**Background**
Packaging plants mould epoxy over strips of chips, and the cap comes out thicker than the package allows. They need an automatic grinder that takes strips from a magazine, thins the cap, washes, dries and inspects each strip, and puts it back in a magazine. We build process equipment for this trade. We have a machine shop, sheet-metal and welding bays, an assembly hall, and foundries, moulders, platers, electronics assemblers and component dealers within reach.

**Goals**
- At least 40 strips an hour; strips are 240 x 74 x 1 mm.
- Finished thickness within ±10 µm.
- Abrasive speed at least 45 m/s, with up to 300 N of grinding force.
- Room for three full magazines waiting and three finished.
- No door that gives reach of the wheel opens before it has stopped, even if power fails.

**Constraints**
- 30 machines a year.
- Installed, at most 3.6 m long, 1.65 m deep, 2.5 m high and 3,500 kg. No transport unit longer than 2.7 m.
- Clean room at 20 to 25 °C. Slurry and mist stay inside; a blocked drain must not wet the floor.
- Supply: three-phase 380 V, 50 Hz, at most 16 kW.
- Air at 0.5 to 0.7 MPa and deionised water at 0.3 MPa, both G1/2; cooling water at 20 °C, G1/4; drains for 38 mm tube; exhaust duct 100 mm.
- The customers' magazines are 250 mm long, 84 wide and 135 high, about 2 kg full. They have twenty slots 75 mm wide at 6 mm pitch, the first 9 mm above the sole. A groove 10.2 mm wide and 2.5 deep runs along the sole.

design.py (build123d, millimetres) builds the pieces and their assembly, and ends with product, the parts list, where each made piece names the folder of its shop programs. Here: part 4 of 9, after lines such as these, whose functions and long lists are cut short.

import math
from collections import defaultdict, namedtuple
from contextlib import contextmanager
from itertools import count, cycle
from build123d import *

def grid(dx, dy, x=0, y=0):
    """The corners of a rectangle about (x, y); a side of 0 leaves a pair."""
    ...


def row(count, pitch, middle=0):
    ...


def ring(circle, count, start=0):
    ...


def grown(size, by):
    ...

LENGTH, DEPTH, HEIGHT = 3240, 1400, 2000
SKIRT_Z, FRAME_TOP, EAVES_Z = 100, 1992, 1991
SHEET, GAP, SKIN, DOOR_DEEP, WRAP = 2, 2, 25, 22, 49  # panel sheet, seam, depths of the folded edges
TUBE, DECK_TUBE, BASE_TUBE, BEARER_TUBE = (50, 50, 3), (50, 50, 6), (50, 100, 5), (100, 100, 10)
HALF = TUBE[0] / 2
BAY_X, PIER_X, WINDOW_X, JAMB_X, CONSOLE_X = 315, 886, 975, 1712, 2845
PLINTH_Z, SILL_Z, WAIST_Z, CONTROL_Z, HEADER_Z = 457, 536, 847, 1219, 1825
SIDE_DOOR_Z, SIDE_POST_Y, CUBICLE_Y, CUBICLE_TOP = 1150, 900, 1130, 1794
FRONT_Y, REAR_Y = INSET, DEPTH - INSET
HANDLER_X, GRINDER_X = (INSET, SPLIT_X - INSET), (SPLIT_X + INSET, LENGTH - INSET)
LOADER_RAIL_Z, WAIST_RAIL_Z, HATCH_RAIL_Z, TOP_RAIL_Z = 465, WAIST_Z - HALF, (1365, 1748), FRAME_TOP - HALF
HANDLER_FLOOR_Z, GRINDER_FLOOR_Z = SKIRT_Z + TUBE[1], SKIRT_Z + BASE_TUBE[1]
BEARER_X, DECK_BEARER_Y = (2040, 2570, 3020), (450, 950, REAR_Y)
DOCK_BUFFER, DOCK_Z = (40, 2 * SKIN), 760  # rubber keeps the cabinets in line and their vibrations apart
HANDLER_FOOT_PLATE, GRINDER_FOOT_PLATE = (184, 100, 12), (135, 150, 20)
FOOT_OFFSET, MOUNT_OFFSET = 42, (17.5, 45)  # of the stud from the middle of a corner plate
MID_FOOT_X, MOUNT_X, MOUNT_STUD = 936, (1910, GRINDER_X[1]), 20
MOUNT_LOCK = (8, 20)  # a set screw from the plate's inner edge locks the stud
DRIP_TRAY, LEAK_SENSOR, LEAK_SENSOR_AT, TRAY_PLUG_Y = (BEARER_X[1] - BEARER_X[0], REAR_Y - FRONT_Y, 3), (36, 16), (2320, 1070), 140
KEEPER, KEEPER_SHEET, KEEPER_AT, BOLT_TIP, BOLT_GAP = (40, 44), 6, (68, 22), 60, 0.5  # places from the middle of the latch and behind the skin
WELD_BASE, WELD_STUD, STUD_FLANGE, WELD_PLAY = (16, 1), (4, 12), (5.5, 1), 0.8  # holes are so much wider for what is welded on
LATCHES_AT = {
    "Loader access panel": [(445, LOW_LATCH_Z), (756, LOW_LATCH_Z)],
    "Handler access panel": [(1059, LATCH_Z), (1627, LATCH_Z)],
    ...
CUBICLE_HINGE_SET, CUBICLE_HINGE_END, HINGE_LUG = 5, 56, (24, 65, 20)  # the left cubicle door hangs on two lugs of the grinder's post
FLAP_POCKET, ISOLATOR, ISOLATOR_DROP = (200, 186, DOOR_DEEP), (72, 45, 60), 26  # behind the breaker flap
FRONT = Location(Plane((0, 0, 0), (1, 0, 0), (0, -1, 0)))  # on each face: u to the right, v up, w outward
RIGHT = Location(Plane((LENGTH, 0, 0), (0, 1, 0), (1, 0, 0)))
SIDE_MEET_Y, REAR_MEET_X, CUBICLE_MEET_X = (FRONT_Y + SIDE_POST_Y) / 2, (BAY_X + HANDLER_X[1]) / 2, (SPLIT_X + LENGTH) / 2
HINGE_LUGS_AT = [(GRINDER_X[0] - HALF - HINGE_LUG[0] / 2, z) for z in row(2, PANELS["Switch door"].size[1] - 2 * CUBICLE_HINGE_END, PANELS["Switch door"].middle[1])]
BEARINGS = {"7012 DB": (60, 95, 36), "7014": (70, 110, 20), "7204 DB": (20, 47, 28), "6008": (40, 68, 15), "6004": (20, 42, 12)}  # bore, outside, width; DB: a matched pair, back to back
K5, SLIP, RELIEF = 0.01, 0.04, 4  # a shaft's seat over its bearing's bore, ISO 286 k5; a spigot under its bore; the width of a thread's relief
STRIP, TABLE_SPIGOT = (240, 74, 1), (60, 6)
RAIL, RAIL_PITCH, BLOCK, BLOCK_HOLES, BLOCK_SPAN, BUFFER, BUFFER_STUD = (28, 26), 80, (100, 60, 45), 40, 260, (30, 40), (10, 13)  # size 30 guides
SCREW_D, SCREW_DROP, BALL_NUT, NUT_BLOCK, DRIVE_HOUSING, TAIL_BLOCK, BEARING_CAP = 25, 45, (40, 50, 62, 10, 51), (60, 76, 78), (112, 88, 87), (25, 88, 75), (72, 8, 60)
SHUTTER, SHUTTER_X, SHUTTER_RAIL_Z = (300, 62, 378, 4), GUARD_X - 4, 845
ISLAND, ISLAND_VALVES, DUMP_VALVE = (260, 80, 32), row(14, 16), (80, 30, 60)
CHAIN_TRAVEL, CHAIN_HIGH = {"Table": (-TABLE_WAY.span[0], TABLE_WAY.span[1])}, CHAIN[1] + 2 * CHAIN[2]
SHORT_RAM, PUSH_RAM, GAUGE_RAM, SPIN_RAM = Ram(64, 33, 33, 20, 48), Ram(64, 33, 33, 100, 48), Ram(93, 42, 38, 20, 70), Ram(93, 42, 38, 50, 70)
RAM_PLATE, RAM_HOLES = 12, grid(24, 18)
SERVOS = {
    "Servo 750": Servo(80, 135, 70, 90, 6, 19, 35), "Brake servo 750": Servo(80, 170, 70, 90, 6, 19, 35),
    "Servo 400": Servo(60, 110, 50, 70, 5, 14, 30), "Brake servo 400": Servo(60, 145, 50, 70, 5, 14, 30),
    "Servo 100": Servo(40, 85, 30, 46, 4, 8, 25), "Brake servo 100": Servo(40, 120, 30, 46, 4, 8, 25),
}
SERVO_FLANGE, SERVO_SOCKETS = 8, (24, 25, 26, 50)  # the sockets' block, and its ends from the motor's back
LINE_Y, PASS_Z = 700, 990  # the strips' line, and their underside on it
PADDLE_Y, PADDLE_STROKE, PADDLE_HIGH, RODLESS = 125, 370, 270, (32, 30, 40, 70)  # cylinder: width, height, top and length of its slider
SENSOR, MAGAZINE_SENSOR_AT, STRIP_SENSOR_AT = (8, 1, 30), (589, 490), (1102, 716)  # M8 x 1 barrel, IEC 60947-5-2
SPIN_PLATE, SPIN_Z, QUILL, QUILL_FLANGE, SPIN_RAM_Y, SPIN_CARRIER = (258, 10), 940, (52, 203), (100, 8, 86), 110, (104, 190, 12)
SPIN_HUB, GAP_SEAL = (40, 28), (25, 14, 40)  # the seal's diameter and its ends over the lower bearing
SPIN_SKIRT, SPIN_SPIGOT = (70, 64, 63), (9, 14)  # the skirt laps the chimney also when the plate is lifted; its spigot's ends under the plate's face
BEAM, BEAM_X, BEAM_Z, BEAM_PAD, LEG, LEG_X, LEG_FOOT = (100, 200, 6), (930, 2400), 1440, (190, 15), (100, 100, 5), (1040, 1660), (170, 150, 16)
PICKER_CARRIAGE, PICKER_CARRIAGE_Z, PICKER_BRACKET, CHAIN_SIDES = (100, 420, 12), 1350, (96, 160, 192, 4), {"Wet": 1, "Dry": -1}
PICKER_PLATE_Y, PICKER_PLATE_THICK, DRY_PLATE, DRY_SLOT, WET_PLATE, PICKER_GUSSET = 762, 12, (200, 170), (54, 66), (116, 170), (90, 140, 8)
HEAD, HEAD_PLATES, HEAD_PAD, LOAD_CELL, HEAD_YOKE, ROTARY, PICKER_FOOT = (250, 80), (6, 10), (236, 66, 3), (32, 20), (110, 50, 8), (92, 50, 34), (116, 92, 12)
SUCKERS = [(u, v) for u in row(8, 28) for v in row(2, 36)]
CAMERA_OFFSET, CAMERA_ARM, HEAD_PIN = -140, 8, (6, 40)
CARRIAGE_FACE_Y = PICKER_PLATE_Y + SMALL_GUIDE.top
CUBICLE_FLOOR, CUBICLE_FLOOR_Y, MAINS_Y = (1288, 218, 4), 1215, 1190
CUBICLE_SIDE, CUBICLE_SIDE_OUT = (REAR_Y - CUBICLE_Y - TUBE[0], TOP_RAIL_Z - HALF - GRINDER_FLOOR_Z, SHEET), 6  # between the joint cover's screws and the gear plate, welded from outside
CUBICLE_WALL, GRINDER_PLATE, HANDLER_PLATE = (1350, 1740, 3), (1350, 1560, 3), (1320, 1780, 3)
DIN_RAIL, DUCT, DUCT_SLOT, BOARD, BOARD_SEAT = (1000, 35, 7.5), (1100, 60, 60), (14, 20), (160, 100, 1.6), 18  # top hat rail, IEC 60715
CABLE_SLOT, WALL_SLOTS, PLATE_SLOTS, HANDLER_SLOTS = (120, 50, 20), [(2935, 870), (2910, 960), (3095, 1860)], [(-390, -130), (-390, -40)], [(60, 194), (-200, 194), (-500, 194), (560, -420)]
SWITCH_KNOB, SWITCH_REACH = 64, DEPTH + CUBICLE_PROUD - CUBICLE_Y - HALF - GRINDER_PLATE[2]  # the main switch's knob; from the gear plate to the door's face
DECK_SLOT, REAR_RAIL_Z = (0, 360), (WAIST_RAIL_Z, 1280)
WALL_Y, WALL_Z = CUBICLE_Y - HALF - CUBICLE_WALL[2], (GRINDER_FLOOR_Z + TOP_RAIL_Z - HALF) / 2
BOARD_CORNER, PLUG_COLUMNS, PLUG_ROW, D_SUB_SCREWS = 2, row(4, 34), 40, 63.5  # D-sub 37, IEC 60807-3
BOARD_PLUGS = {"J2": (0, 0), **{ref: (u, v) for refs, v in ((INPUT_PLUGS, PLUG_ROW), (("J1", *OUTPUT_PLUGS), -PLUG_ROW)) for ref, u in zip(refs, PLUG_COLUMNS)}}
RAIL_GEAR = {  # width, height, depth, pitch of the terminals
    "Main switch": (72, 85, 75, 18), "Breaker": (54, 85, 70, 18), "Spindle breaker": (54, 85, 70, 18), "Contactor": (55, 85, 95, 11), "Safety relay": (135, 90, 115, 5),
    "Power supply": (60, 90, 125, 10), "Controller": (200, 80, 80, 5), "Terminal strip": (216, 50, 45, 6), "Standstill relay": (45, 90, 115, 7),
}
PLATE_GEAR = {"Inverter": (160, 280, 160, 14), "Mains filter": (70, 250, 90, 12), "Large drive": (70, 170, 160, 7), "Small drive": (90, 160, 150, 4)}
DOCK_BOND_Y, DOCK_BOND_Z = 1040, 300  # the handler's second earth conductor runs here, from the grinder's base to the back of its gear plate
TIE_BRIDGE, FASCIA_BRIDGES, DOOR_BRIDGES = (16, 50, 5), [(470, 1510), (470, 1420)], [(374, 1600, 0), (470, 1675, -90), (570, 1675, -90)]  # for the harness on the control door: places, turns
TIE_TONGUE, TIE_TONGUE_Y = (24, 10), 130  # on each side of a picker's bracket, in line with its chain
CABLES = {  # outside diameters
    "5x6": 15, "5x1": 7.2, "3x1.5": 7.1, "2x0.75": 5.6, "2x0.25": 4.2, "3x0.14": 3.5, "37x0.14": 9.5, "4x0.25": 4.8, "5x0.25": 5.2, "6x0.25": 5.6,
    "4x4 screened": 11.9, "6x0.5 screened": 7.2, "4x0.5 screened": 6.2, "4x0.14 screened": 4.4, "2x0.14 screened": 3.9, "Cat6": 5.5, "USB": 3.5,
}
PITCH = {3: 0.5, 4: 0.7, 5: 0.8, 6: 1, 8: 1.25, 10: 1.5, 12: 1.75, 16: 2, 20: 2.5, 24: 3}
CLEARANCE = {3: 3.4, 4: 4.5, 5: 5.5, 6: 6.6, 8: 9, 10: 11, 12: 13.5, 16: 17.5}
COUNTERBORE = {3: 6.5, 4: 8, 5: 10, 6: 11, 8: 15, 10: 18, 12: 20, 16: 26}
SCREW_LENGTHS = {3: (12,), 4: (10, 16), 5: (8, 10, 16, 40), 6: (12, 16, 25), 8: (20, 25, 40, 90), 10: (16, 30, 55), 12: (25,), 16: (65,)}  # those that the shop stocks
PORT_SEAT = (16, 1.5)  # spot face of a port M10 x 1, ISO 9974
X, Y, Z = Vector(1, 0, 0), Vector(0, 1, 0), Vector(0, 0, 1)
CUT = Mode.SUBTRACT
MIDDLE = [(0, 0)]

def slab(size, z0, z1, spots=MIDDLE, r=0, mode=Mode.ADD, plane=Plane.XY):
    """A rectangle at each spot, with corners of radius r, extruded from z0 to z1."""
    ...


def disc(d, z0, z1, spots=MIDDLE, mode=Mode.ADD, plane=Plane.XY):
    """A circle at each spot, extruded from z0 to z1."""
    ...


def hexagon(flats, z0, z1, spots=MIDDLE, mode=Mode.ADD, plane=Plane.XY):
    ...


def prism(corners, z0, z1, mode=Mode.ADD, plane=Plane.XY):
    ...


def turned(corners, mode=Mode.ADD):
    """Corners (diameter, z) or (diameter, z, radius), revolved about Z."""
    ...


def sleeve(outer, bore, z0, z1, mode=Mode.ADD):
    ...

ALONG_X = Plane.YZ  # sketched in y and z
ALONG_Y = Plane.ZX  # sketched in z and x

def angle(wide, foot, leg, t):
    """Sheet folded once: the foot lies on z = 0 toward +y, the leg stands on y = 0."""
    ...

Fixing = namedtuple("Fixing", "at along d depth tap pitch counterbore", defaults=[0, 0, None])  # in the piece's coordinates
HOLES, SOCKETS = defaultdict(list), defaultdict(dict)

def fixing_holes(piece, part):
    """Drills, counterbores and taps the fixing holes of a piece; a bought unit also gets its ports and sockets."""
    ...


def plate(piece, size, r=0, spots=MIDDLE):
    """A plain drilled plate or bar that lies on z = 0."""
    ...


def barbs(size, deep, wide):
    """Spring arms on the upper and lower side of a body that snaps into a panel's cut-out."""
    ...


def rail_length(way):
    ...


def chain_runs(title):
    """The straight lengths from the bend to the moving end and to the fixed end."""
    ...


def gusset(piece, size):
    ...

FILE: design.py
def make_spin_plate():
    (d, thick), (shoulder, end), spigot = SPIN_PLATE, SPIN_SPIGOT, SPIN_SKIRT[1] - 2 * SLIP
    with BuildPart() as part:
        turned([(3, 0), (d, 0), (d, -thick / 2), (SPIN_SKIRT[0], -shoulder), (spigot, -shoulder), (spigot, -end), (SPIN_HUB[0], -end), (SPIN_HUB[0], -SPIN_HUB[1]), (3, -SPIN_HUB[1])])
        slab((200, 4), -1, 0, [(0, v) for v in row(3, 20)], 1.9, CUT)
        slab((4, 42), -1, 0, grid(40, 0), 1.9, CUT)
        slab((160, 4), 0, 2, grid(0, STRIP[1] + 5), 1.9)  # guide ribs
        slab((4, 40), 0, 2, grid(STRIP[0] + 5, 0), 1.9)
        fixing_holes("Spin plate", part)
    return part.part


# ---------------------------------------------------------------- pieces: gantry and pickers
def make_leg_foot():
    return plate("Leg foot", LEG_FOOT, 8)


def make_beam_pad():
    return plate("Beam pad", (BEAM_X[1] - BEAM_X[0], *BEAM_PAD), 4)


def make_picker_carriage():
    return plate("Picker carriage", PICKER_CARRIAGE, 3)


def make_picker_bracket():
    span = PICKER_BRACKET[0] + 2 * TIE_TONGUE[0]
    with BuildPart() as part:
        angle(*PICKER_BRACKET)
        slab((span, TIE_TONGUE[1]), 0, PICKER_BRACKET[3], [(0, TIE_TONGUE_Y)])
        slab((4, TIE_TONGUE[1] + 4), 0, PICKER_BRACKET[3], grid(span - 4, 0, 0, TIE_TONGUE_Y))
        fixing_holes("Picker bracket", part)
    return part.part


def make_dry_picker_plate():
    wide, high = DRY_PLATE
    with BuildPart() as part:
        half = [(PICKER_FOOT[0] / 2, -20, 2), (PICKER_FOOT[0] / 2, -4, 3), (wide / 2, -4, 2), (wide / 2, high, 6)]
        prism(half + [(-u, v, r) for u, v, r in reversed(half)], 0, PICKER_PLATE_THICK)
        slab(DRY_SLOT, 0, PICKER_PLATE_THICK, [(0, 27 + DRY_SLOT[1] / 2)], 8, CUT)
        disc(5, 0, PICKER_PLATE_THICK, [(u, 64) for u in (-90, -36, 36, 90)], CUT)
        fixing_holes("Dry picker plate", part)
    return part.part


def make_wet_picker_plate():
    return plate("Wet picker plate", (*WET_PLATE, PICKER_PLATE_THICK), 3, [(0, WET_PLATE[1] / 2 - 4)])


def make_picker_gusset():
    return gusset("Picker gusset", PICKER_GUSSET)


def make_picker_foot():
    return plate("Picker foot", PICKER_FOOT, 2, [(0, PICKER_PLATE_Y - PICKER_PLATE_THICK - LINE_Y - PICKER_FOOT[1] / 2)])


def make_rotary_body():
    with BuildPart() as part:
        slab(ROTARY, 0, ROTARY[2] - 4, r=4)
        disc(45.1, 12, ROTARY[2], mode=CUT)
        fixing_holes("Rotary body", part)
    return part.part


def make_rotary_table():
    with BuildPart() as part:
        sleeve(45, 12, 12.1, ROTARY[2])
        fixing_holes("Rotary table", part)
    return part.part


def make_head_yoke():
    return plate("Head yoke", HEAD_YOKE, 12)


def make_load_cell():
    with BuildPart() as part:
        disc(LOAD_CELL[0], 0, LOAD_CELL[1])
        disc(8, -7, LOAD_CELL[1] + 8)
    return part.part


def make_head_manifold():
    with BuildPart() as part:
        slab(HEAD, 0, HEAD_PLATES[1], r=10)
        slab((206, 6), 0, 2, [(0, v) for _, v in SUCKERS[:2]], 2.9, CUT)
        slab((12, 40), 0, 2, [(84, 0)], 2.9, CUT)
        fixing_holes("Head manifold", part)
    return part.part


def make_suction_plate():
    with BuildPart() as part:
        slab(HEAD, 0, HEAD_PLATES[0], r=10)
        disc(2, 0, HEAD_PLATES[0], SUCKERS, CUT)
        fixing_holes("Suction plate", part)
    return part.part


def make_suction_pad():
    with BuildPart() as part:
        slab(HEAD_PAD, 0, HEAD_PAD[2], r=4)
        disc(14, 0, HEAD_PAD[2], SUCKERS, CUT)
    return part.part

def make_camera_arm():
    reach, end = LINE_Y - CARRIAGE_FACE_Y - 24, CAMERA_OFFSET - 22
    with BuildPart() as part:
        prism([(40, PICKER_CARRIAGE[2], 3), (end, PICKER_CARRIAGE[2], 8), (end, reach, 4), (end + 44, reach, 4), (end + 44, -26, 10), (40, -26, 3)], 0, CAMERA_ARM)
        fixing_holes("Camera arm", part)
    return part.part


def make_camera():
    with BuildPart() as part:
        slab((34, 34), 0, 50, r=2)
        turned([(0, 50), (30, 50), (30, 100), (66, 100), (66, 120), (40, 120), (26, 108), (0, 108)])  # lens and ring light
        fixing_holes("Camera", part)
    return part.part


# ---------------------------------------------------------------- pieces: electrics and air
def make_cubicle_wall():
    with BuildPart() as part:
        slab(CUBICLE_WALL, 0, CUBICLE_WALL[2], r=3)
        slab(CABLE_SLOT, 0, CUBICLE_WALL[2], [(x - CUBICLE_MEET_X, z - WALL_Z) for x, z in WALL_SLOTS], CABLE_SLOT[2], CUT)
        slab(grown(TUBE, 2), 0, CUBICLE_WALL[2], [(GRINDER_X[0] - CUBICLE_MEET_X, SHUTTER_RAIL_Z - WALL_Z)], 4, CUT)
        fixing_holes("Cubicle wall", part)
    return part.part


def make_cubicle_side():
    """It closes the cubicle toward the handler."""
    return plate("Cubicle side", CUBICLE_SIDE)


def gear_plate(piece, size, slots):
    with BuildPart() as part:
        slab(size, 0, size[2], r=5)
        slab(CABLE_SLOT, 0, size[2], slots, CABLE_SLOT[2], CUT)
        fixing_holes(piece, part)
    return part.part


def make_grinder_gear_plate():
    return gear_plate("Grinder gear plate", GRINDER_PLATE, PLATE_SLOTS)


def make_handler_gear_plate():
    return gear_plate("Handler gear plate", HANDLER_PLATE, HANDLER_SLOTS)


def make_cubicle_floor():
    return plate("Cubicle floor", CUBICLE_FLOOR, 5)


def make_grommet(thick):
    r = CABLE_SLOT[2]
    with BuildPart() as part:
        slab(CABLE_SLOT, 0, thick, r=r)
        slab(grown(CABLE_SLOT, 5), thick, thick + 2, r=r + 5)
        slab(grown(CABLE_SLOT, 0.8), -2, 0, r=r + 0.8)
        slab(grown(CABLE_SLOT, -2), -2, thick + 2, r=r - 2, mode=CUT)
    return part.part


def make_mains_gland():
    with BuildPart() as part:
        turned([(0, -8), (25, -8), (25, 26), (28, 26), (28, 33, 5), (0, 33)])
        hexagon(29, 0, 6)
        hexagon(29, 12, 26)
        disc(CABLES["5x6"], -8, 33, mode=CUT)
    return part.part


def make_earth_stud(welded=False):
    """The ring terminal lies between its collar and its nut."""
    with BuildPart() as part:
        disc(22, 0, 2) if welded else disc(6, -6, 0)
        disc(6, 0, 18)
        hexagon(13, 0, 6)
        hexagon(10, 7.5, 12.5)
    return part.part


def make_tie_bridge():
    wide, long, high = TIE_BRIDGE
    half = [(6, high - 1.5), (6, 0), (long / 2, 0), (long / 2, 1.5), (7.5, 1.5), (7.5, high)]
    with BuildPart() as part:
        prism(half + [(-v, w) for v, w in reversed(half)], -wide / 2, wide / 2, plane=ALONG_X)
    return part.part


def make_din_rail():
    long, wide, high = DIN_RAIL
    half = [(13.5, 0), (13.5, high - 1), (wide / 2, high - 1), (wide / 2, high), (12.5, high), (12.5, 1)]
    with BuildPart() as part:
        prism(half + [(-v, w) for v, w in reversed(half)], -long / 2, long / 2, plane=ALONG_X)
        fixing_holes("Din rail", part)
    return part.part


def make_wiring_duct():
    long, wide, high = DUCT
    with BuildPart() as part:
        slab(DUCT, 0, high)
        slab((long, wide - 4), 2, high, mode=CUT)
        slab((DUCT_SLOT[0], wide), 10, high, [(u, 0) for u in row(long // DUCT_SLOT[1], DUCT_SLOT[1])], mode=CUT)
        fixing_holes("Wiring duct", part)
    return part.part


def terminal_row(piece):
    """Where the wires enter a unit: their places along it, and their height over the plate."""
    wide, _, deep, pitch = {**RAIL_GEAR, **PLATE_GEAR}[piece]
    return row(wide // pitch, -pitch), min(0.7 * deep - 10, 46)


def rail_foot(wide):
    _, rail, top = DIN_RAIL
    for side in (-1, 1):
        prism([(side * (rail / 2 + v), w) for v, w in ((0.1, top), (0.1, top - 1), (-0.6, top - 1), (0.3, 3), (1.3, 3), (1.3, top))], -wide / 2, wide / 2, plane=ALONG_X)


def make_rail_gear(piece):
    """A unit that clips on a top hat rail, with a row of terminals above and below."""
    (wide, high, deep, pitch), top, (places, level) = RAIL_GEAR[piece], DIN_RAIL[2], terminal_row(piece)
    with BuildPart() as part:
        slab((wide, high), top, 0.7 * deep)
        slab((wide, high - 30), top, deep)
        rail_foot(wide)
        slab((0.4 * pitch + 1,) * 2, 0.7 * deep - 4, deep, [(u, v) for u in places for v in row(2, high - 14)], mode=CUT)
        slab((0.4 * pitch + 1, 4), level - 2, level + 2, [(u, v) for u in places for v in row(2, high)], mode=CUT)
        if piece == "Main switch":  # a stand-off carries the shaft to the door, and its collar shuts the door's hole from behind
            disc(30, deep, SWITCH_REACH - 10)
            disc(SWITCH_KNOB + 26, SWITCH_REACH - 10, SWITCH_REACH - 4)
            turned([(0, deep - 0.1), (14.1, deep - 0.1), (14.1, deep + 6.1), (8.1, deep + 6.1), (8.1, SWITCH_REACH), (0, SWITCH_REACH)], CUT)
        elif pitch > 15:
            slab((wide - 8, 10), deep, deep + 8, r=2)  # the lever
        fixing_holes(piece, part)
    return part.part


def make_main_switch_knob():
    deep, seat = RAIL_GEAR["Main switch"][2], SWITCH_REACH - 3.9
    with BuildPart() as part:
        turned([(0, deep), (14, deep), (14, deep + 6), (8, deep + 6), (8, seat), (SWITCH_KNOB, seat), (SWITCH_KNOB, SWITCH_REACH + 4, 2), (0, SWITCH_REACH + 4)])
        slab((16, SWITCH_KNOB - 6), SWITCH_REACH, SWITCH_REACH + 24, r=6)
        disc(8, -8, 8, grid(30, 0, 0, SWITCH_REACH + 15), CUT, ALONG_X)  # for padlocks, which bar it in the off position
    return part.part


def make_isolator():
    """It snaps into a panel, and has two rows of terminals on its back."""
    wide, high, deep = ISOLATOR
    with BuildPart() as part:
        slab(grown(ISOLATOR, 4), 0, 3, r=3)
        slab((wide - 8, 10), 3, 13, r=2)  # the lever
        slab(grown(ISOLATOR, -0.1), -deep, 0)
        barbs(ISOLATOR, 19, 40)
        slab((6, 4), -deep, 2 - deep, [(u, v) for u in row(4, wide / 4) for v in row(2, high / 2)], mode=CUT)
    return part.part


def make_plate_gear(piece):
    """A drive or filter with two lugs, cooling slots, and terminals above and below; a drive has a display and two bus sockets."""
    (wide, high, deep, pitch), (places, level) = PLATE_GEAR[piece], terminal_row(piece)
    with BuildPart() as part:
        slab((wide, high + 32), 0, 4, r=3)
        slab((wide, high), 4, deep, r=2)
        slab((4, high), 8, 36, [(u, 0) for u in row(int(wide / 10) - 1, 10)], mode=CUT)
        slab((0.4 * pitch + 1, 4), level - 2, level + 2, [(u, v) for u in places for v in row(2, high)], mode=CUT)
        if piece != "Mains filter":
            slab((wide - 12, 14), deep - 1, deep, [(0, high / 2 - 16)], mode=CUT)
        fixing_holes(piece, part)
    return part.part


def make_interface_board():
    with BuildPart() as part:
        slab(BOARD, 0, BOARD[2], r=BOARD_CORNER)
        disc(3.2, 0, BOARD[2], grid(D_SUB_SCREWS, 0, *BOARD_PLUGS["J2"]), CUT)
    return part.part


def make_board_carrier():
    """A tray for the top hat rail: the board lies on four ribs, under the barbs of its long walls."""
    floor, top, edge = DIN_RAIL[2], BOARD_SEAT + BOARD[2], BOARD[1] / 2 + 0.1
    with BuildPart() as part:
        slab(grown(BOARD, 1.4), floor, floor + 2)
        rail_foot(BOARD[0])
        slab((BOARD[0] - 4, 3), floor, BOARD_SEAT, [(0, v) for v in row(4, BOARD[1] / 3 - 2)])
        slab((1.3, BOARD[1] - 10), floor, top, grid(BOARD[0] + 1.5, 0))
        for side in (-1, 1):
            prism([(side * (edge + v), w) for v, w in ((0, floor), (0, top), (-0.7, top), (0.3, top + 3), (1.3, top + 3), (1.3, floor))], 10 - BOARD[0] / 2, BOARD[0] / 2 - 10, plane=ALONG_X)
    return part.part


def make_valve_island():
    """The dump valve on its back shuts off and vents the cylinders' stations; the ejectors and the seal air are fed ahead of it."""
    with BuildPart() as part:
        slab(ISLAND, 0, ISLAND[2], r=2)
        slab((15, ISLAND[1] - 4), ISLAND[2], 66, [(u, 0) for u in ISLAND_VALVES], 1)
        slab(DUMP_VALVE, 0, DUMP_VALVE[2], [(-ISLAND[0] / 4, (ISLAND[1] + DUMP_VALVE[1]) / 2 - 1)], 3)
        fixing_holes("Valve island", part)
    return part.part


def make_air_unit():
    with BuildPart() as part:
        slab((150, 30), 0, 4, r=3)
        slab((110, 50), 4, 64, r=4)
        disc(44, -125, -25, [(34, u) for u in row(2, 56)], plane=ALONG_Y)  # filter bowls
        disc(34, 25, 70, [(34, 28)], plane=ALONG_Y)
        disc(40, 64, 80, [(28, 0)])
        fixing_holes("Air unit", part)
    return part.part


# ---------------------------------------------------------------- layout: each copy's place, body, fastening and step of assembly
PLACES, PLACE_OF, BODY_OF = defaultdict(list), {}, {}
MEMBERS, SCREWS, CHAINS, TUBES, FITTINGS = {}, {}, {}, [], defaultdict(list)
JOINS, JOINTS, STOPS, COUPLES, DRIVES, SLINGS = [], [], [], [], [], []
ORDER, LAST_STEPS = [], []
BENCHES = [ORDER]
FLIP = Rot(180, 0, 0)


def at(x=0, y=0, z=0, up=Z, along=None):
    """A place whose own z points up and whose own x points along."""
    return Location(Plane((x, y, z), along or (Y if abs(up.X) > 0.9 else X), up))


def numbers(vector):
    return tuple(round(v, 4) + 0.0 for v in vector)


def point(place, *xyz):
    return numbers((place * Pos(*xyz)).position)


def heading(place, way=Z):
    return numbers((place * Pos(*way)).position - place.position)


def copy(piece, place, body="frame"):
    PLACES[piece].append(place)
    name = f"{piece}-{len(PLACES[piece])}"
    PLACE_OF[name], BODY_OF[name] = place, body
    return name


def step(names, way, travel=60):
    """way: where the copies come from, or a list of moves from their place outward."""
    BENCHES[-1].append({"put": list(names), **({"path": [numbers(move) for move in way]} if isinstance(way, list) else {"from": numbers(way), "travel": travel})})


def put(piece, place, body="frame", way=Z, travel=60, **joins):
    """Places a copy, which comes in along its own direction way; joins: weld=, glue=, press=, snap= or clamp= another copy."""
    name = copy(piece, place, body)
    step([name], heading(place, way), travel)
    JOINS.extend([name, other, how] for how, other in joins.items())
    return name


def put_all(piece, places, body="frame", way=Z, travel=60, **joins):
    names = [copy(piece, place, body) for place in places]
    step(names, heading(places[0], way), travel)
    JOINS.extend([name, other, how] for name in names for how, other in joins.items())
    return names


def put_unit(parts, way=Z, travel=60):
    """The parts (piece, place, body) of one bought unit go in together."""
    names = [copy(*part) for part in parts]
    step(names, heading(parts[0][1], way), travel)
    return names


def spread(place, spots, z=0):
    return [place * Pos(u, v, z) for u, v in spots]


@contextmanager
def bench(name, way, travel=100):
    """What is put inside is built aside, and then goes in as one."""
    BENCHES.append([])
    yield
    steps = BENCHES.pop()
    BENCHES[-1].append({"group": name, "steps": steps})
    step(["@" + name], way, travel)


@contextmanager
def after_wiring():
    """What is put inside goes on when the last harness is laid."""
    BENCHES.append(LAST_STEPS)
    yield
    BENCHES.pop()


def hole(name, mouth, d, depth, pitch=0, counterbore=None):
    """Notes a hole in a copy's piece, running down from the place mouth; with a pitch it is tapped."""
    own = PLACE_OF[name].inverse() * mouth
    fixing = Fixing(point(own, 0, 0, 0), heading(own, -Z), d, round(depth, 2), d if pitch else 0, pitch, counterbore)
    holes = HOLES[name.rpartition("-")[0]]
    if not any(h.along == fixing.along and math.dist(h.at, fixing.at) < 0.01 for h in holes):
        holes.append(fixing)


def screw(d, face, spots, through, into, sunk=False, length=None, kind="Cap", singly=False, travel=0, way_out=(), play=0):
    """Screws at spots of a face, down through the copies {copy: thickness} into the tapped copy (None: the frame's tube that is there).

    way_out: the moves to the opening through which a screw is handed in."""
    grip, sink = sum(through.values()), (d + 0.5 if sunk is True else sunk)
    length = length or next(n for n in SCREW_LENGTHS[d] if n >= grip - sink + 1.25 * d)
    piece = f"{kind} screw M{d}x{length}"
    if kind != "Seal":
        SCREWS[piece] = f"{'ISO4762' if kind == 'Cap' else 'ISO7380'} M{d}x{length}"
    for mouth in spread(face, spots):
        down = 0
        for name, thick in through.items():
            hole(name or tube_at(mouth), mouth * Pos(0, 0, -down), CLEARANCE[d] + play, thick, counterbore=(COUNTERBORE[d], sink) if sink and not down else None)
            down += thick
        seat = mouth * Pos(0, 0, -grip)
        hole(into or tube_at(seat), seat, d, length + sink - grip + 2 * PITCH[d], PITCH[d])
    seats = spread(face, spots, -sink)
    for some in [[seat] for seat in seats] if singly or not into else [seats]:
        names, out = [copy(piece, seat, BODY_OF.get(into, "frame")) for seat in some], travel or length + sink + 2
        step(names, [heading(face, Z * out), *way_out] if way_out else heading(face), out)


def set_screw(d, length, tip, wall, hub, reach=0):
    """A set screw in a hub's wall, its tip on the shaft at the place tip."""
    piece = f"Set screw M{d}x{length}"
    SCREWS[piece] = f"ISO4026 M{d}x{length}"
    hole(hub, tip * Pos(0, 0, wall), d, wall + 1, PITCH[d])
    return put(piece, tip * Pos(0, 0, length), BODY_OF[hub], travel=(reach or wall) + 2)


def studs(face, spots, panel):
    """M4 studs, welded to the back of a panel."""
    return put_all("Weld stud", spread(face, spots), BODY_OF[panel], weld=panel)


def nuts(face, spots, through):
    """Nuts on the studs of a face, over the copies {copy: thickness} that are stacked on it."""
    up = 0
    for name, thick in through.items():
        up += thick
        for mouth in spread(face, spots, up):
            hole(name, mouth, STUD_FLANGE[0] + 0.5, thick)
    return put_all("Nut M4", spread(face, spots, up), BODY_OF[name], travel=15)


def joint(name, kind, on, place, span=None, way=Z, **more):
    """A joint that moves the body of its own name."""
    JOINTS.append({"name": name, "type": kind, "on": on, "moves": name, "at": point(place, 0, 0, 0), "axis": heading(place, way), **({"range": list(span)} if span else {}), **more})


def stop(name, value, moving, fixed):
    STOPS.append({"joint": name, "at": value, "between": [moving, fixed]})


def tube_at(mouth):
    inside = point(mouth, 0, 0, -1)
    return next(name for name, low, high in TUBES if all(a < v < b for a, v, b in zip(low, inside, high)))


def tubes(piece, axis, span, spots, section=TUBE, way=Z):
    """Frame members along an axis, each welded to those that it meets; spots are their other two coordinates."""
    MEMBERS[piece] = section, span[1] - span[0]
    for a, b in spots:
        place = at(span[0], a, b, X, Y) if axis == X else at(a, span[0], b, Y, -X) if axis == Y else at(a, b, span[0])
        ends = point(place, -section[0] / 2, -section[1] / 2, 0), point(place, section[0] / 2, section[1] / 2, span[1] - span[0])
        low, high, name = list(map(min, *ends)), list(map(max, *ends)), copy(piece, place)
        step([name], way, 120)
        for other, other_low, other_high in TUBES:
            shared = sorted(min(p, q) - max(m, n) for m, n, p, q in zip(low, other_low, high, other_high))
            if shared[0] > -0.01 and shared[1] > 10:
                JOINS.append([name, other, "weld"])  # MAG fillet and butt welds
        TUBES.append((name, low, high))


def weld_keepers(piece, panel, face, rail_z):
    for u, _ in LATCHES_AT[panel]:
        under_rail = face * at(u + KEEPER_AT[0], rail_z - HALF, -KEEPER_AT[1], -Y, -X)
        put(piece, under_rail, way=-Y, weld=tube_at(under_rail * Pos(0, HALF)))


def between(first, second):
    return first + HALF, second - HALF


def lay_handler_frame():
    sides, across, base_z = (FRONT_Y, REAR_Y), between(FRONT_Y, REAR_Y), SKIRT_Z + HALF
    tubes("Handler corner post", Z, (SKIRT_Z, FRAME_TOP), [(HANDLER_X[0], FRONT_Y)])
    tubes("Top cross rail", Y, across, [(HANDLER_X[0], base_z)])
    tubes("Handler corner post", Z, (SKIRT_Z, FRAME_TOP), [(HANDLER_X[0], REAR_Y)])
    tubes("Handler base rail", X, between(*HANDLER_X), [(y, base_z) for y in sides])
    tubes("Handler docking post", Z, (SKIRT_Z, FRAME_TOP), [(HANDLER_X[1], y) for y in sides])
    tubes("Top cross rail", Y, across, [(x, base_z) for x in (PIER_X, HANDLER_X[1])])
    tubes("Bay post", Z, (HANDLER_FLOOR_Z, TOP_RAIL_Z - HALF), [(BAY_X, y) for y in sides])
    tubes("Bay post", Z, (HANDLER_FLOOR_Z, TOP_RAIL_Z - HALF), [(PIER_X, FRONT_Y), (WINDOW_X, FRONT_Y), (PIER_X, REAR_Y)])
    tubes("Deck cross rail", Y, across, [(x, LOADER_RAIL_Z) for x in (BAY_X, PIER_X)], DECK_TUBE)
    tubes("Bay rail", X, between(BAY_X, PIER_X), [(FRONT_Y, z) for z in (LOADER_RAIL_Z, CONTROL_Z, HEADER_Z)])
    tubes("Bay rail", X, between(BAY_X, PIER_X), [(REAR_Y, z) for z in REAR_RAIL_Z])
    tubes("Deck cross rail", Y, across, [(x, WAIST_RAIL_Z) for x in (PIER_X, HANDLER_X[1])], DECK_TUBE)
    tubes("Deck bearer", X, between(PIER_X, HANDLER_X[1]), [(y, WAIST_RAIL_Z) for y in DECK_BEARER_Y])
    tubes("Window rail", X, between(WINDOW_X, HANDLER_X[1]), [(FRONT_Y, z) for z in (WAIST_RAIL_Z, HEADER_Z)])
    tubes("Handler top rail", X, between(*HANDLER_X), [(y, TOP_RAIL_Z) for y in sides])
    tubes("Top cross rail", Y, across, [(x, TOP_RAIL_Z) for x in (*HANDLER_X, PIER_X)])
    weld_keepers("Long keeper", "Loader access panel", FRONT, LOADER_RAIL_Z)
    weld_keepers("Long keeper", "Handler access panel", FRONT, WAIST_RAIL_Z)
    thick = HANDLER_FOOT_PLATE[2]
    for y in sides:
        for x, inward in ((HANDLER_X[0], 1), (MID_FOOT_X, 0), (HANDLER_X[1], -1)):
            above = tube_at(at(x, y, SKIRT_Z, -Z))
            pad = put("Corner foot plate" if inward else "Middle foot plate", at(x + inward * FOOT_OFFSET, y, SKIRT_Z - thick, along=X * (inward or 1)), way=-Z, weld=above)
            hole(pad, at(x, y, SKIRT_Z), 24, thick, PITCH[24])
            if not inward:
                hole(above, at(x, y, SKIRT_Z, -Z), 25, 2 * TUBE[2])
            put("Levelling foot", at(x, y, 0), way=-Z, travel=100)


def lay_grinder_frame():
    sides, across, base_z = (FRONT_Y, REAR_Y), between(FRONT_Y, REAR_Y), SKIRT_Z + BASE_TUBE[1] / 2
    tubes("Grinder docking post", Z, (SKIRT_Z, FRAME_TOP), [(GRINDER_X[0], FRONT_Y)])
    tubes("Base cross rail", Y, across, [(GRINDER_X[0], base_z)], BASE_TUBE)
    tubes("Grinder docking post", Z, (SKIRT_Z, FRAME_TOP), [(GRINDER_X[0], REAR_Y)])
    tubes("Grinder base rail", X, between(*GRINDER_X), [(y, base_z) for y in sides], BASE_TUBE)
    tubes("Grinder corner post", Z, (SKIRT_Z, FRAME_TOP), [(GRINDER_X[1], y) for y in sides])
    tubes("Base cross rail", Y, across, [(GRINDER_X[1], base_z)], BASE_TUBE)
    tubes("Bed bearer", Y, across, [(x, base_z) for x in BEARER_X], BEARER_TUBE)
    upright = GRINDER_FLOOR_Z, TOP_RAIL_Z - HALF
    tubes("Side post", Z, upright, [(CONSOLE_X, FRONT_Y)])
    tubes("Side post", Z, upright, [(GRINDER_X[1], SIDE_POST_Y)])
    tubes("Cubicle post", Z, upright, [(x, CUBICLE_Y) for x in GRINDER_X])
    tubes("Grinder front rail", X, between(GRINDER_X[0], CONSOLE_X), [(FRONT_Y, z) for z in (WAIST_RAIL_Z, *HATCH_RAIL_Z)])
    tubes("Side rail", Y, between(FRONT_Y, SIDE_POST_Y), [(GRINDER_X[1], SIDE_DOOR_Z)])
    tubes("Shutter rail", Y, between(FRONT_Y, CUBICLE_Y), [(GRINDER_X[0], SHUTTER_RAIL_Z)])
    tubes("Cubicle rail", X, between(*GRINDER_X), [(REAR_Y, CUBICLE_TOP)])
    tubes("Grinder top rail", X, between(*GRINDER_X), [(y, TOP_RAIL_Z) for y in sides])
    tubes("Top cross rail", Y, across, [(x, TOP_RAIL_Z) for x in GRINDER_X])
    tubes("Cubicle rail", X, between(*GRINDER_X), [(CUBICLE_Y - HALF, TOP_RAIL_Z)])  # closes the cubicle between its wall and the roof
    weld_keepers("Long keeper", "Grinder access panel", FRONT, WAIST_RAIL_Z)
    weld_keepers("Hatch keeper", "Hatch", FRONT, HATCH_RAIL_Z[1])
    weld_keepers("Short keeper", "Side access panel", RIGHT, SIDE_DOOR_Z)
    put_all("Hinge lug", [at(x, DEPTH - HINGE_LUG[1] / 2, z - HINGE_LUG[2] / 2) for x, z in HINGE_LUGS_AT], way=-X, weld="Grinder docking post-2")
    bond = at(GRINDER_X[0], DOCK_BOND_Y, GRINDER_FLOOR_Z)
    put("Bonding stud", bond, weld=tube_at(bond))
    put("Cubicle floor", at(CUBICLE_MEET_X, CUBICLE_FLOOR_Y, GRINDER_FLOOR_Z), weld="Bed bearer-1")
    side = put("Cubicle side", at(GRINDER_X[0] - CUBICLE_SIDE_OUT, (CUBICLE_Y + REAR_Y) / 2, WALL_Z, -X, -Y))
    edges = spread(PLACE_OF[side], grid(CUBICLE_SIDE[0] + GAP, 0) + grid(0, CUBICLE_SIDE[1] + GAP))
    JOINS.extend([side, tube_at(edge), "weld"] for edge in edges)  # stitch welds, with sealant between them
    thick = GRINDER_FOOT_PLATE[2]
    for y, inward in zip(sides, (1, -1)):
        buffer = put("Docking buffer", at(GRINDER_X[0] - HALF, y, DOCK_Z, -X))
        screw(10, at(GRINDER_X[0] + HALF, y, DOCK_Z, X), MIDDLE, {None: TUBE[0]}, buffer, sunk=TUBE[0] - TUBE[2])
        for x in MOUNT_X:
            above = tube_at(at(x, y, SKIRT_Z, -Z))
            up, along = (Z, Y) if (x, y) == (MOUNT_X[1], REAR_Y) else (Z * inward, X)  # the right rear plate is turned, and lies behind the skirt
            stud = at(x, y, SKIRT_Z - thick / 2, up, along)
            place = stud * Pos(-MOUNT_OFFSET[0], MOUNT_OFFSET[1], -thick / 2)
            pad = put("Mount plate", place, way=-up, weld=above)
            hole(pad, place * Pos(MOUNT_OFFSET[0], -MOUNT_OFFSET[1], thick), MOUNT_STUD, thick, PITCH[MOUNT_STUD])
            if x not in GRINDER_X:
                hole(above, at(x, y, SKIRT_Z, -Z), MOUNT_STUD + 2, 2 * BASE_TUBE[2])
            put("Damping mount", at(x, y, 0), way=-Z, travel=80)
            tip, reach = stud * at(0, MOUNT_STUD / 2, 0, Y), (GRINDER_FOOT_PLATE[1] - MOUNT_STUD) / 2 + MOUNT_OFFSET[1]
            hole(pad, tip * Pos(0, 0, reach), CLEARANCE[MOUNT_LOCK[0]], reach - MOUNT_LOCK[1])
            set_screw(*MOUNT_LOCK, tip, MOUNT_LOCK[1], pad, reach)
    tray_x = sum(BEARER_X[:2]) / 2
    floor = put("Drip tray", at(tray_x, DEPTH / 2, SKIRT_Z - DRIP_TRAY[2]), way=-Z)
    walls = [(x, DEPTH / 2) for x in BEARER_X[:2]] + [(tray_x, y) for y in sides]
    JOINS.extend([floor, tube_at(at(x, y, SKIRT_Z, -Z)), "weld"] for x, y in walls)  # sealed all round: the tubes are its walls
    drain = at(tray_x, TRAY_PLUG_Y, SKIRT_Z)
    hole(floor, drain, 10, DRIP_TRAY[2], 1)
    put("Port plug", drain * Pos(0, 0, -8) * FLIP, travel=20)


def dock_handler():
    with bench("handler", -X, 700):
        lay_handler_frame()
        lay_handler()
        gear = lay_handler_electrics()
    for k, place in enumerate(PLACES["Docking buffer"], 1):
        screw(10, place * Pos(0, 0, DOCK_BUFFER[1] + TUBE[0]), MIDDLE, {None: TUBE[0]}, f"Docking buffer-{k}", sunk=TUBE[0] - TUBE[2])
    return gear


def fit_bearing(size, place, shaft, still, way=Z):
    """Its inner ring is tight on the shaft; its outer ring slides into the housing."""
    inner, _ = put_unit([(f"Bearing {size} inner", place, BODY_OF[shaft]), (f"Bearing {size} outer", place, still)], way, 150)
    JOINS.append([inner, shaft, "press"])


def fit_circlip(face, shaft):
    """In its groove, against the face of a bearing."""
    put("Circlip", face, BODY_OF[shaft], snap=shaft)


def fit_servo(kind, face, onto, body, coupling=None):
    """A motor whose shaft points along the z of its face; returns its case and shaft."""
    size = SERVOS[kind]
    case, shaft = put_unit([(kind + " case", face, BODY_OF[onto]), (kind + " shaft", face, body)], -Z)
    screw(size.screw, face * Pos(0, 0, -SERVO_FLANGE) * FLIP, ring(size.circle, 4 if size.flange > 40 else 2, 45), {case: SERVO_FLANGE}, onto)
    if coupling:
        JOINS.append([coupling, shaft, "clamp"])
    return [case, shaft]


def drive(name, by, rated, peak, speed, brake=False):
    DRIVES.append({"joint": name, "by": by, "rated": rated, "peak": peak, "speed": speed, "brake": brake})


def screw_drive(name, on, axis, motor, pair, lead, speed):
    """The turning screw of a slide, and the thrust that its servo gives at 3000 rpm and 90% efficiency."""
    watts = int(motor[0].split()[-2])
    thrust = round(0.9 * watts / (50 * lead / 1000))
    slide = next(j for j in JOINTS if j["name"] == name)
    JOINTS.append({"name": name + " screw", "type": "hinge", "on": on, "moves": name + " screw", "at": point(axis, 0, 0, 0), "axis": numbers(-Vector(slide["axis"]))})
    COUPLES.append({"follows": name + " screw", "drive": name, "ratio": 360 / lead, "between": pair, "unit": True})
    drive(name, motor, thrust, 3 * thrust, speed, motor[0].startswith("Brake"))


def fit_ram(kind, size, name, place, on, extended=False, way=Z, spare=0):
    """A guided cylinder that stands on its place and pushes along z, at 0.5 MPa; spare: the stroke that is left when it meets its work. Returns its body and rod."""
    out = (size.stroke - spare) * extended
    unit = put_unit([(kind + " body", place, on), (kind + " rod", place * Pos(0, 0, size.short + size.stroke + RAM_PLATE + out), name)], way)
    joint(name, "slide", on, place, (-out, size.stroke - spare - out))
    drive(name, unit, *((75, 100) if size.wide < 80 else (190, 245)), 200)
    return unit


def fit_rodless(name, track, base, out, speed):
    """A rodless cylinder along the x of its track, with its slider run out so far; returns the slider."""
    unit = put_unit([("Rodless body", track, "frame"), ("Rodless slider", track * Pos(out, 0), name)])
    screw(5, track * Pos(PADDLE_STROKE / 2, 0, RODLESS[2] - 2), grid(PADDLE_STROKE + RODLESS[3] + 12, 0), {unit[0]: RODLESS[2] - 2}, base, sunk=True)
    joint(name, "slide", "frame", track, (-out, PADDLE_STROKE - out), X)
    drive(name, unit, 75, 100, speed)
    return unit[1]


def bolt_ram_side(body, size, onto):
    """Screws through a cylinder's body, which lies on its -y side."""
    face = PLACE_OF[body] * at(0, size.thick / 2, (size.short + size.stroke) / 2 + 6, Y)
    screw(5, face, grid(size.rods / 2, 20)[::3], {body: size.thick}, onto, sunk=size.thick - SHORT_RAM.thick)


def fit_port(mouth, into, wall=10, piece="Hose fitting", round_wall=False):
    """A push-in hose fitting in a port M10 x 1; a round wall is spot-faced for its sealing ring."""
    hole(into, mouth, 10, wall, 1, PORT_SEAT if round_wall else None)
    FITTINGS[into].append(put(piece, mouth * Pos(0, 0, -PORT_SEAT[1] * round_wall), BODY_OF[into], travel=20))


def fit_plug(mouth, into):
    hole(into, mouth, 10, 11, 1)
    put("Port plug", mouth, BODY_OF[into], travel=20)


def fit_chain(title, end, shelf, arm):
    """An energy chain on its shelf. end: the place on the shelf under its moving end, with x toward the bend."""
    upper, lower = chain_runs(title)
    fixed, moving = end * Pos(upper - lower, 0), end * Pos(0, 0, CHAIN_HIGH) * FLIP
    CHAINS[title] = put_unit([(title + " chain", fixed, BODY_OF[shelf]), ("Chain end", moving, BODY_OF[arm])], -Y, 80)
    for name, onto in zip(CHAINS[title], (shelf, arm)):
        screw(5, PLACE_OF[name] * Pos(-12, 0, 3), MIDDLE, {name: 3}, onto, length=8, kind="Button", travel=60)


def fit_sensor(piece, mouth, into, wall):
    """Screwed in from below until its face is just under the surface."""
    hole(into, mouth, SENSOR[0], wall, SENSOR[1])
    put(piece, mouth * Pos(0, 0, -0.5), BODY_OF[into], -Z, 120)


def fit_earth(mouth, into):
    hole(into, mouth, 6, 8, PITCH[6])
    return put("Earth stud", mouth)


def lay_way(name, way, place, base, servo, speed, open_end):
    """Rails, buffers and ball screw of a slide that runs along the x of its place; returns the four blocks and the nut block."""
    title, turning, middle, long = name.capitalize(), name + " screw", sum(way.span) / 2, rail_length(way)
    joint(name, "slide", "frame", place, way.span, X)
    blocks = []
    for v in row(2, way.gauge):
        rail = put(title + " rail", place * Pos(middle, v))
        screw(8, PLACE_OF[rail] * Pos(0, 0, RAIL[1]), [(u, 0) for u in row(math.ceil(long / RAIL_PITCH), RAIL_PITCH)], {rail: RAIL[1]}, base, sunk=12)
        pair = {u: copy("Guide block", place * Pos(u, v) * Rot(0, 0, 180 * (v < 0)), name) for u in row(2, BLOCK_SPAN)}
        for u in row(2, BLOCK_SPAN * open_end.X):  # each is run on from the rail's open end
            run = X * (middle - u) + open_end * ((long + BLOCK[0]) / 2 + 1)
            step([pair[u]], [heading(place, move) for move in (run, Z * 50, -run)])
        blocks += pair.values()
    for end, block_there, side in zip(way.span, blocks, (-1, 1)):
        buffer = put("Buffer", place * Pos(middle + side * (long + BUFFER[0]) / 2, -way.gauge / 2))
        hole(base, PLACE_OF[buffer], BUFFER_STUD[0], BUFFER_STUD[1] + 3, PITCH[BUFFER_STUD[0]])
        stop(name, end, block_there, buffer)

    def along(x):
        return place * at(x, way.offset, 0, X, Y)

    head, nut_face = along(way.housing), along(way.nut + NUT_BLOCK[0] / 2)
    with bench(turning, heading(place)):
        pair = put_unit([(title + " screw", head, turning), (title + " nut", nut_face, name)])
        nut_block = put("Nut block", nut_face, name, -Z, 250)
        screw(6, nut_face * Pos(0, 0, BALL_NUT[3]), ring(BALL_NUT[4], 4, 45), {pair[1]: BALL_NUT[3]}, nut_block)
        cap = put("Bearing cap", head * FLIP, way=-Z, travel=100)
        fit_bearing("7204 DB", head, pair[0], "frame")
        put("Lock nut M20", head * Pos(0, 0, BEARINGS["7204 DB"][2]), turning)
        housing = put("Drive housing", head, travel=100)
        screw(5, PLACE_OF[cap] * Pos(0, 0, BEARING_CAP[1]), ring(BEARING_CAP[2], 3, 30), {cap: BEARING_CAP[1]}, housing, sunk=5)
        fit_bearing("6004", along(way.tail - BEARINGS["6004"][2]), pair[0], "frame", -Z)
        fit_circlip(along(way.tail - BEARINGS["6004"][2]) * FLIP, pair[0])
        tail = put("Tail block", along(way.tail), way=-Z)
        coupling = put("Large coupling", head * Pos(0, 0, 50), turning, travel=80, clamp=pair[0])
        motor = fit_servo(servo, head * Pos(0, 0, DRIVE_HOUSING[0]) * FLIP, housing, turning, coupling)
    screw(8, place * Pos(way.housing + DRIVE_HOUSING[0] / 2, way.offset, DRIVE_HOUSING[2] - SCREW_DROP), grid(60, 68), {housing: DRIVE_HOUSING[2]}, base, sunk=True)
    screw(8, place * Pos(way.tail - TAIL_BLOCK[0] / 2, way.offset, TAIL_BLOCK[2] - SCREW_DROP), grid(0, 68), {tail: TAIL_BLOCK[2]}, base, length=90)
    screw_drive(name, "frame", head, motor, pair, way.lead, speed)
    return blocks, nut_block


def bolt_slide(slide, thick, way, place, blocks, nut_block):
    for name in blocks:
        screw(8, PLACE_OF[name] * Pos(0, 0, BLOCK[2] + thick), grid(BLOCK_HOLES, BLOCK_HOLES), {slide: thick}, name, sunk=thick - 30)
    screw(8, place * Pos(way.nut, way.offset, BLOCK[2] + thick), grid(30, 56), {slide: thick}, nut_block, sunk=thick - 30)
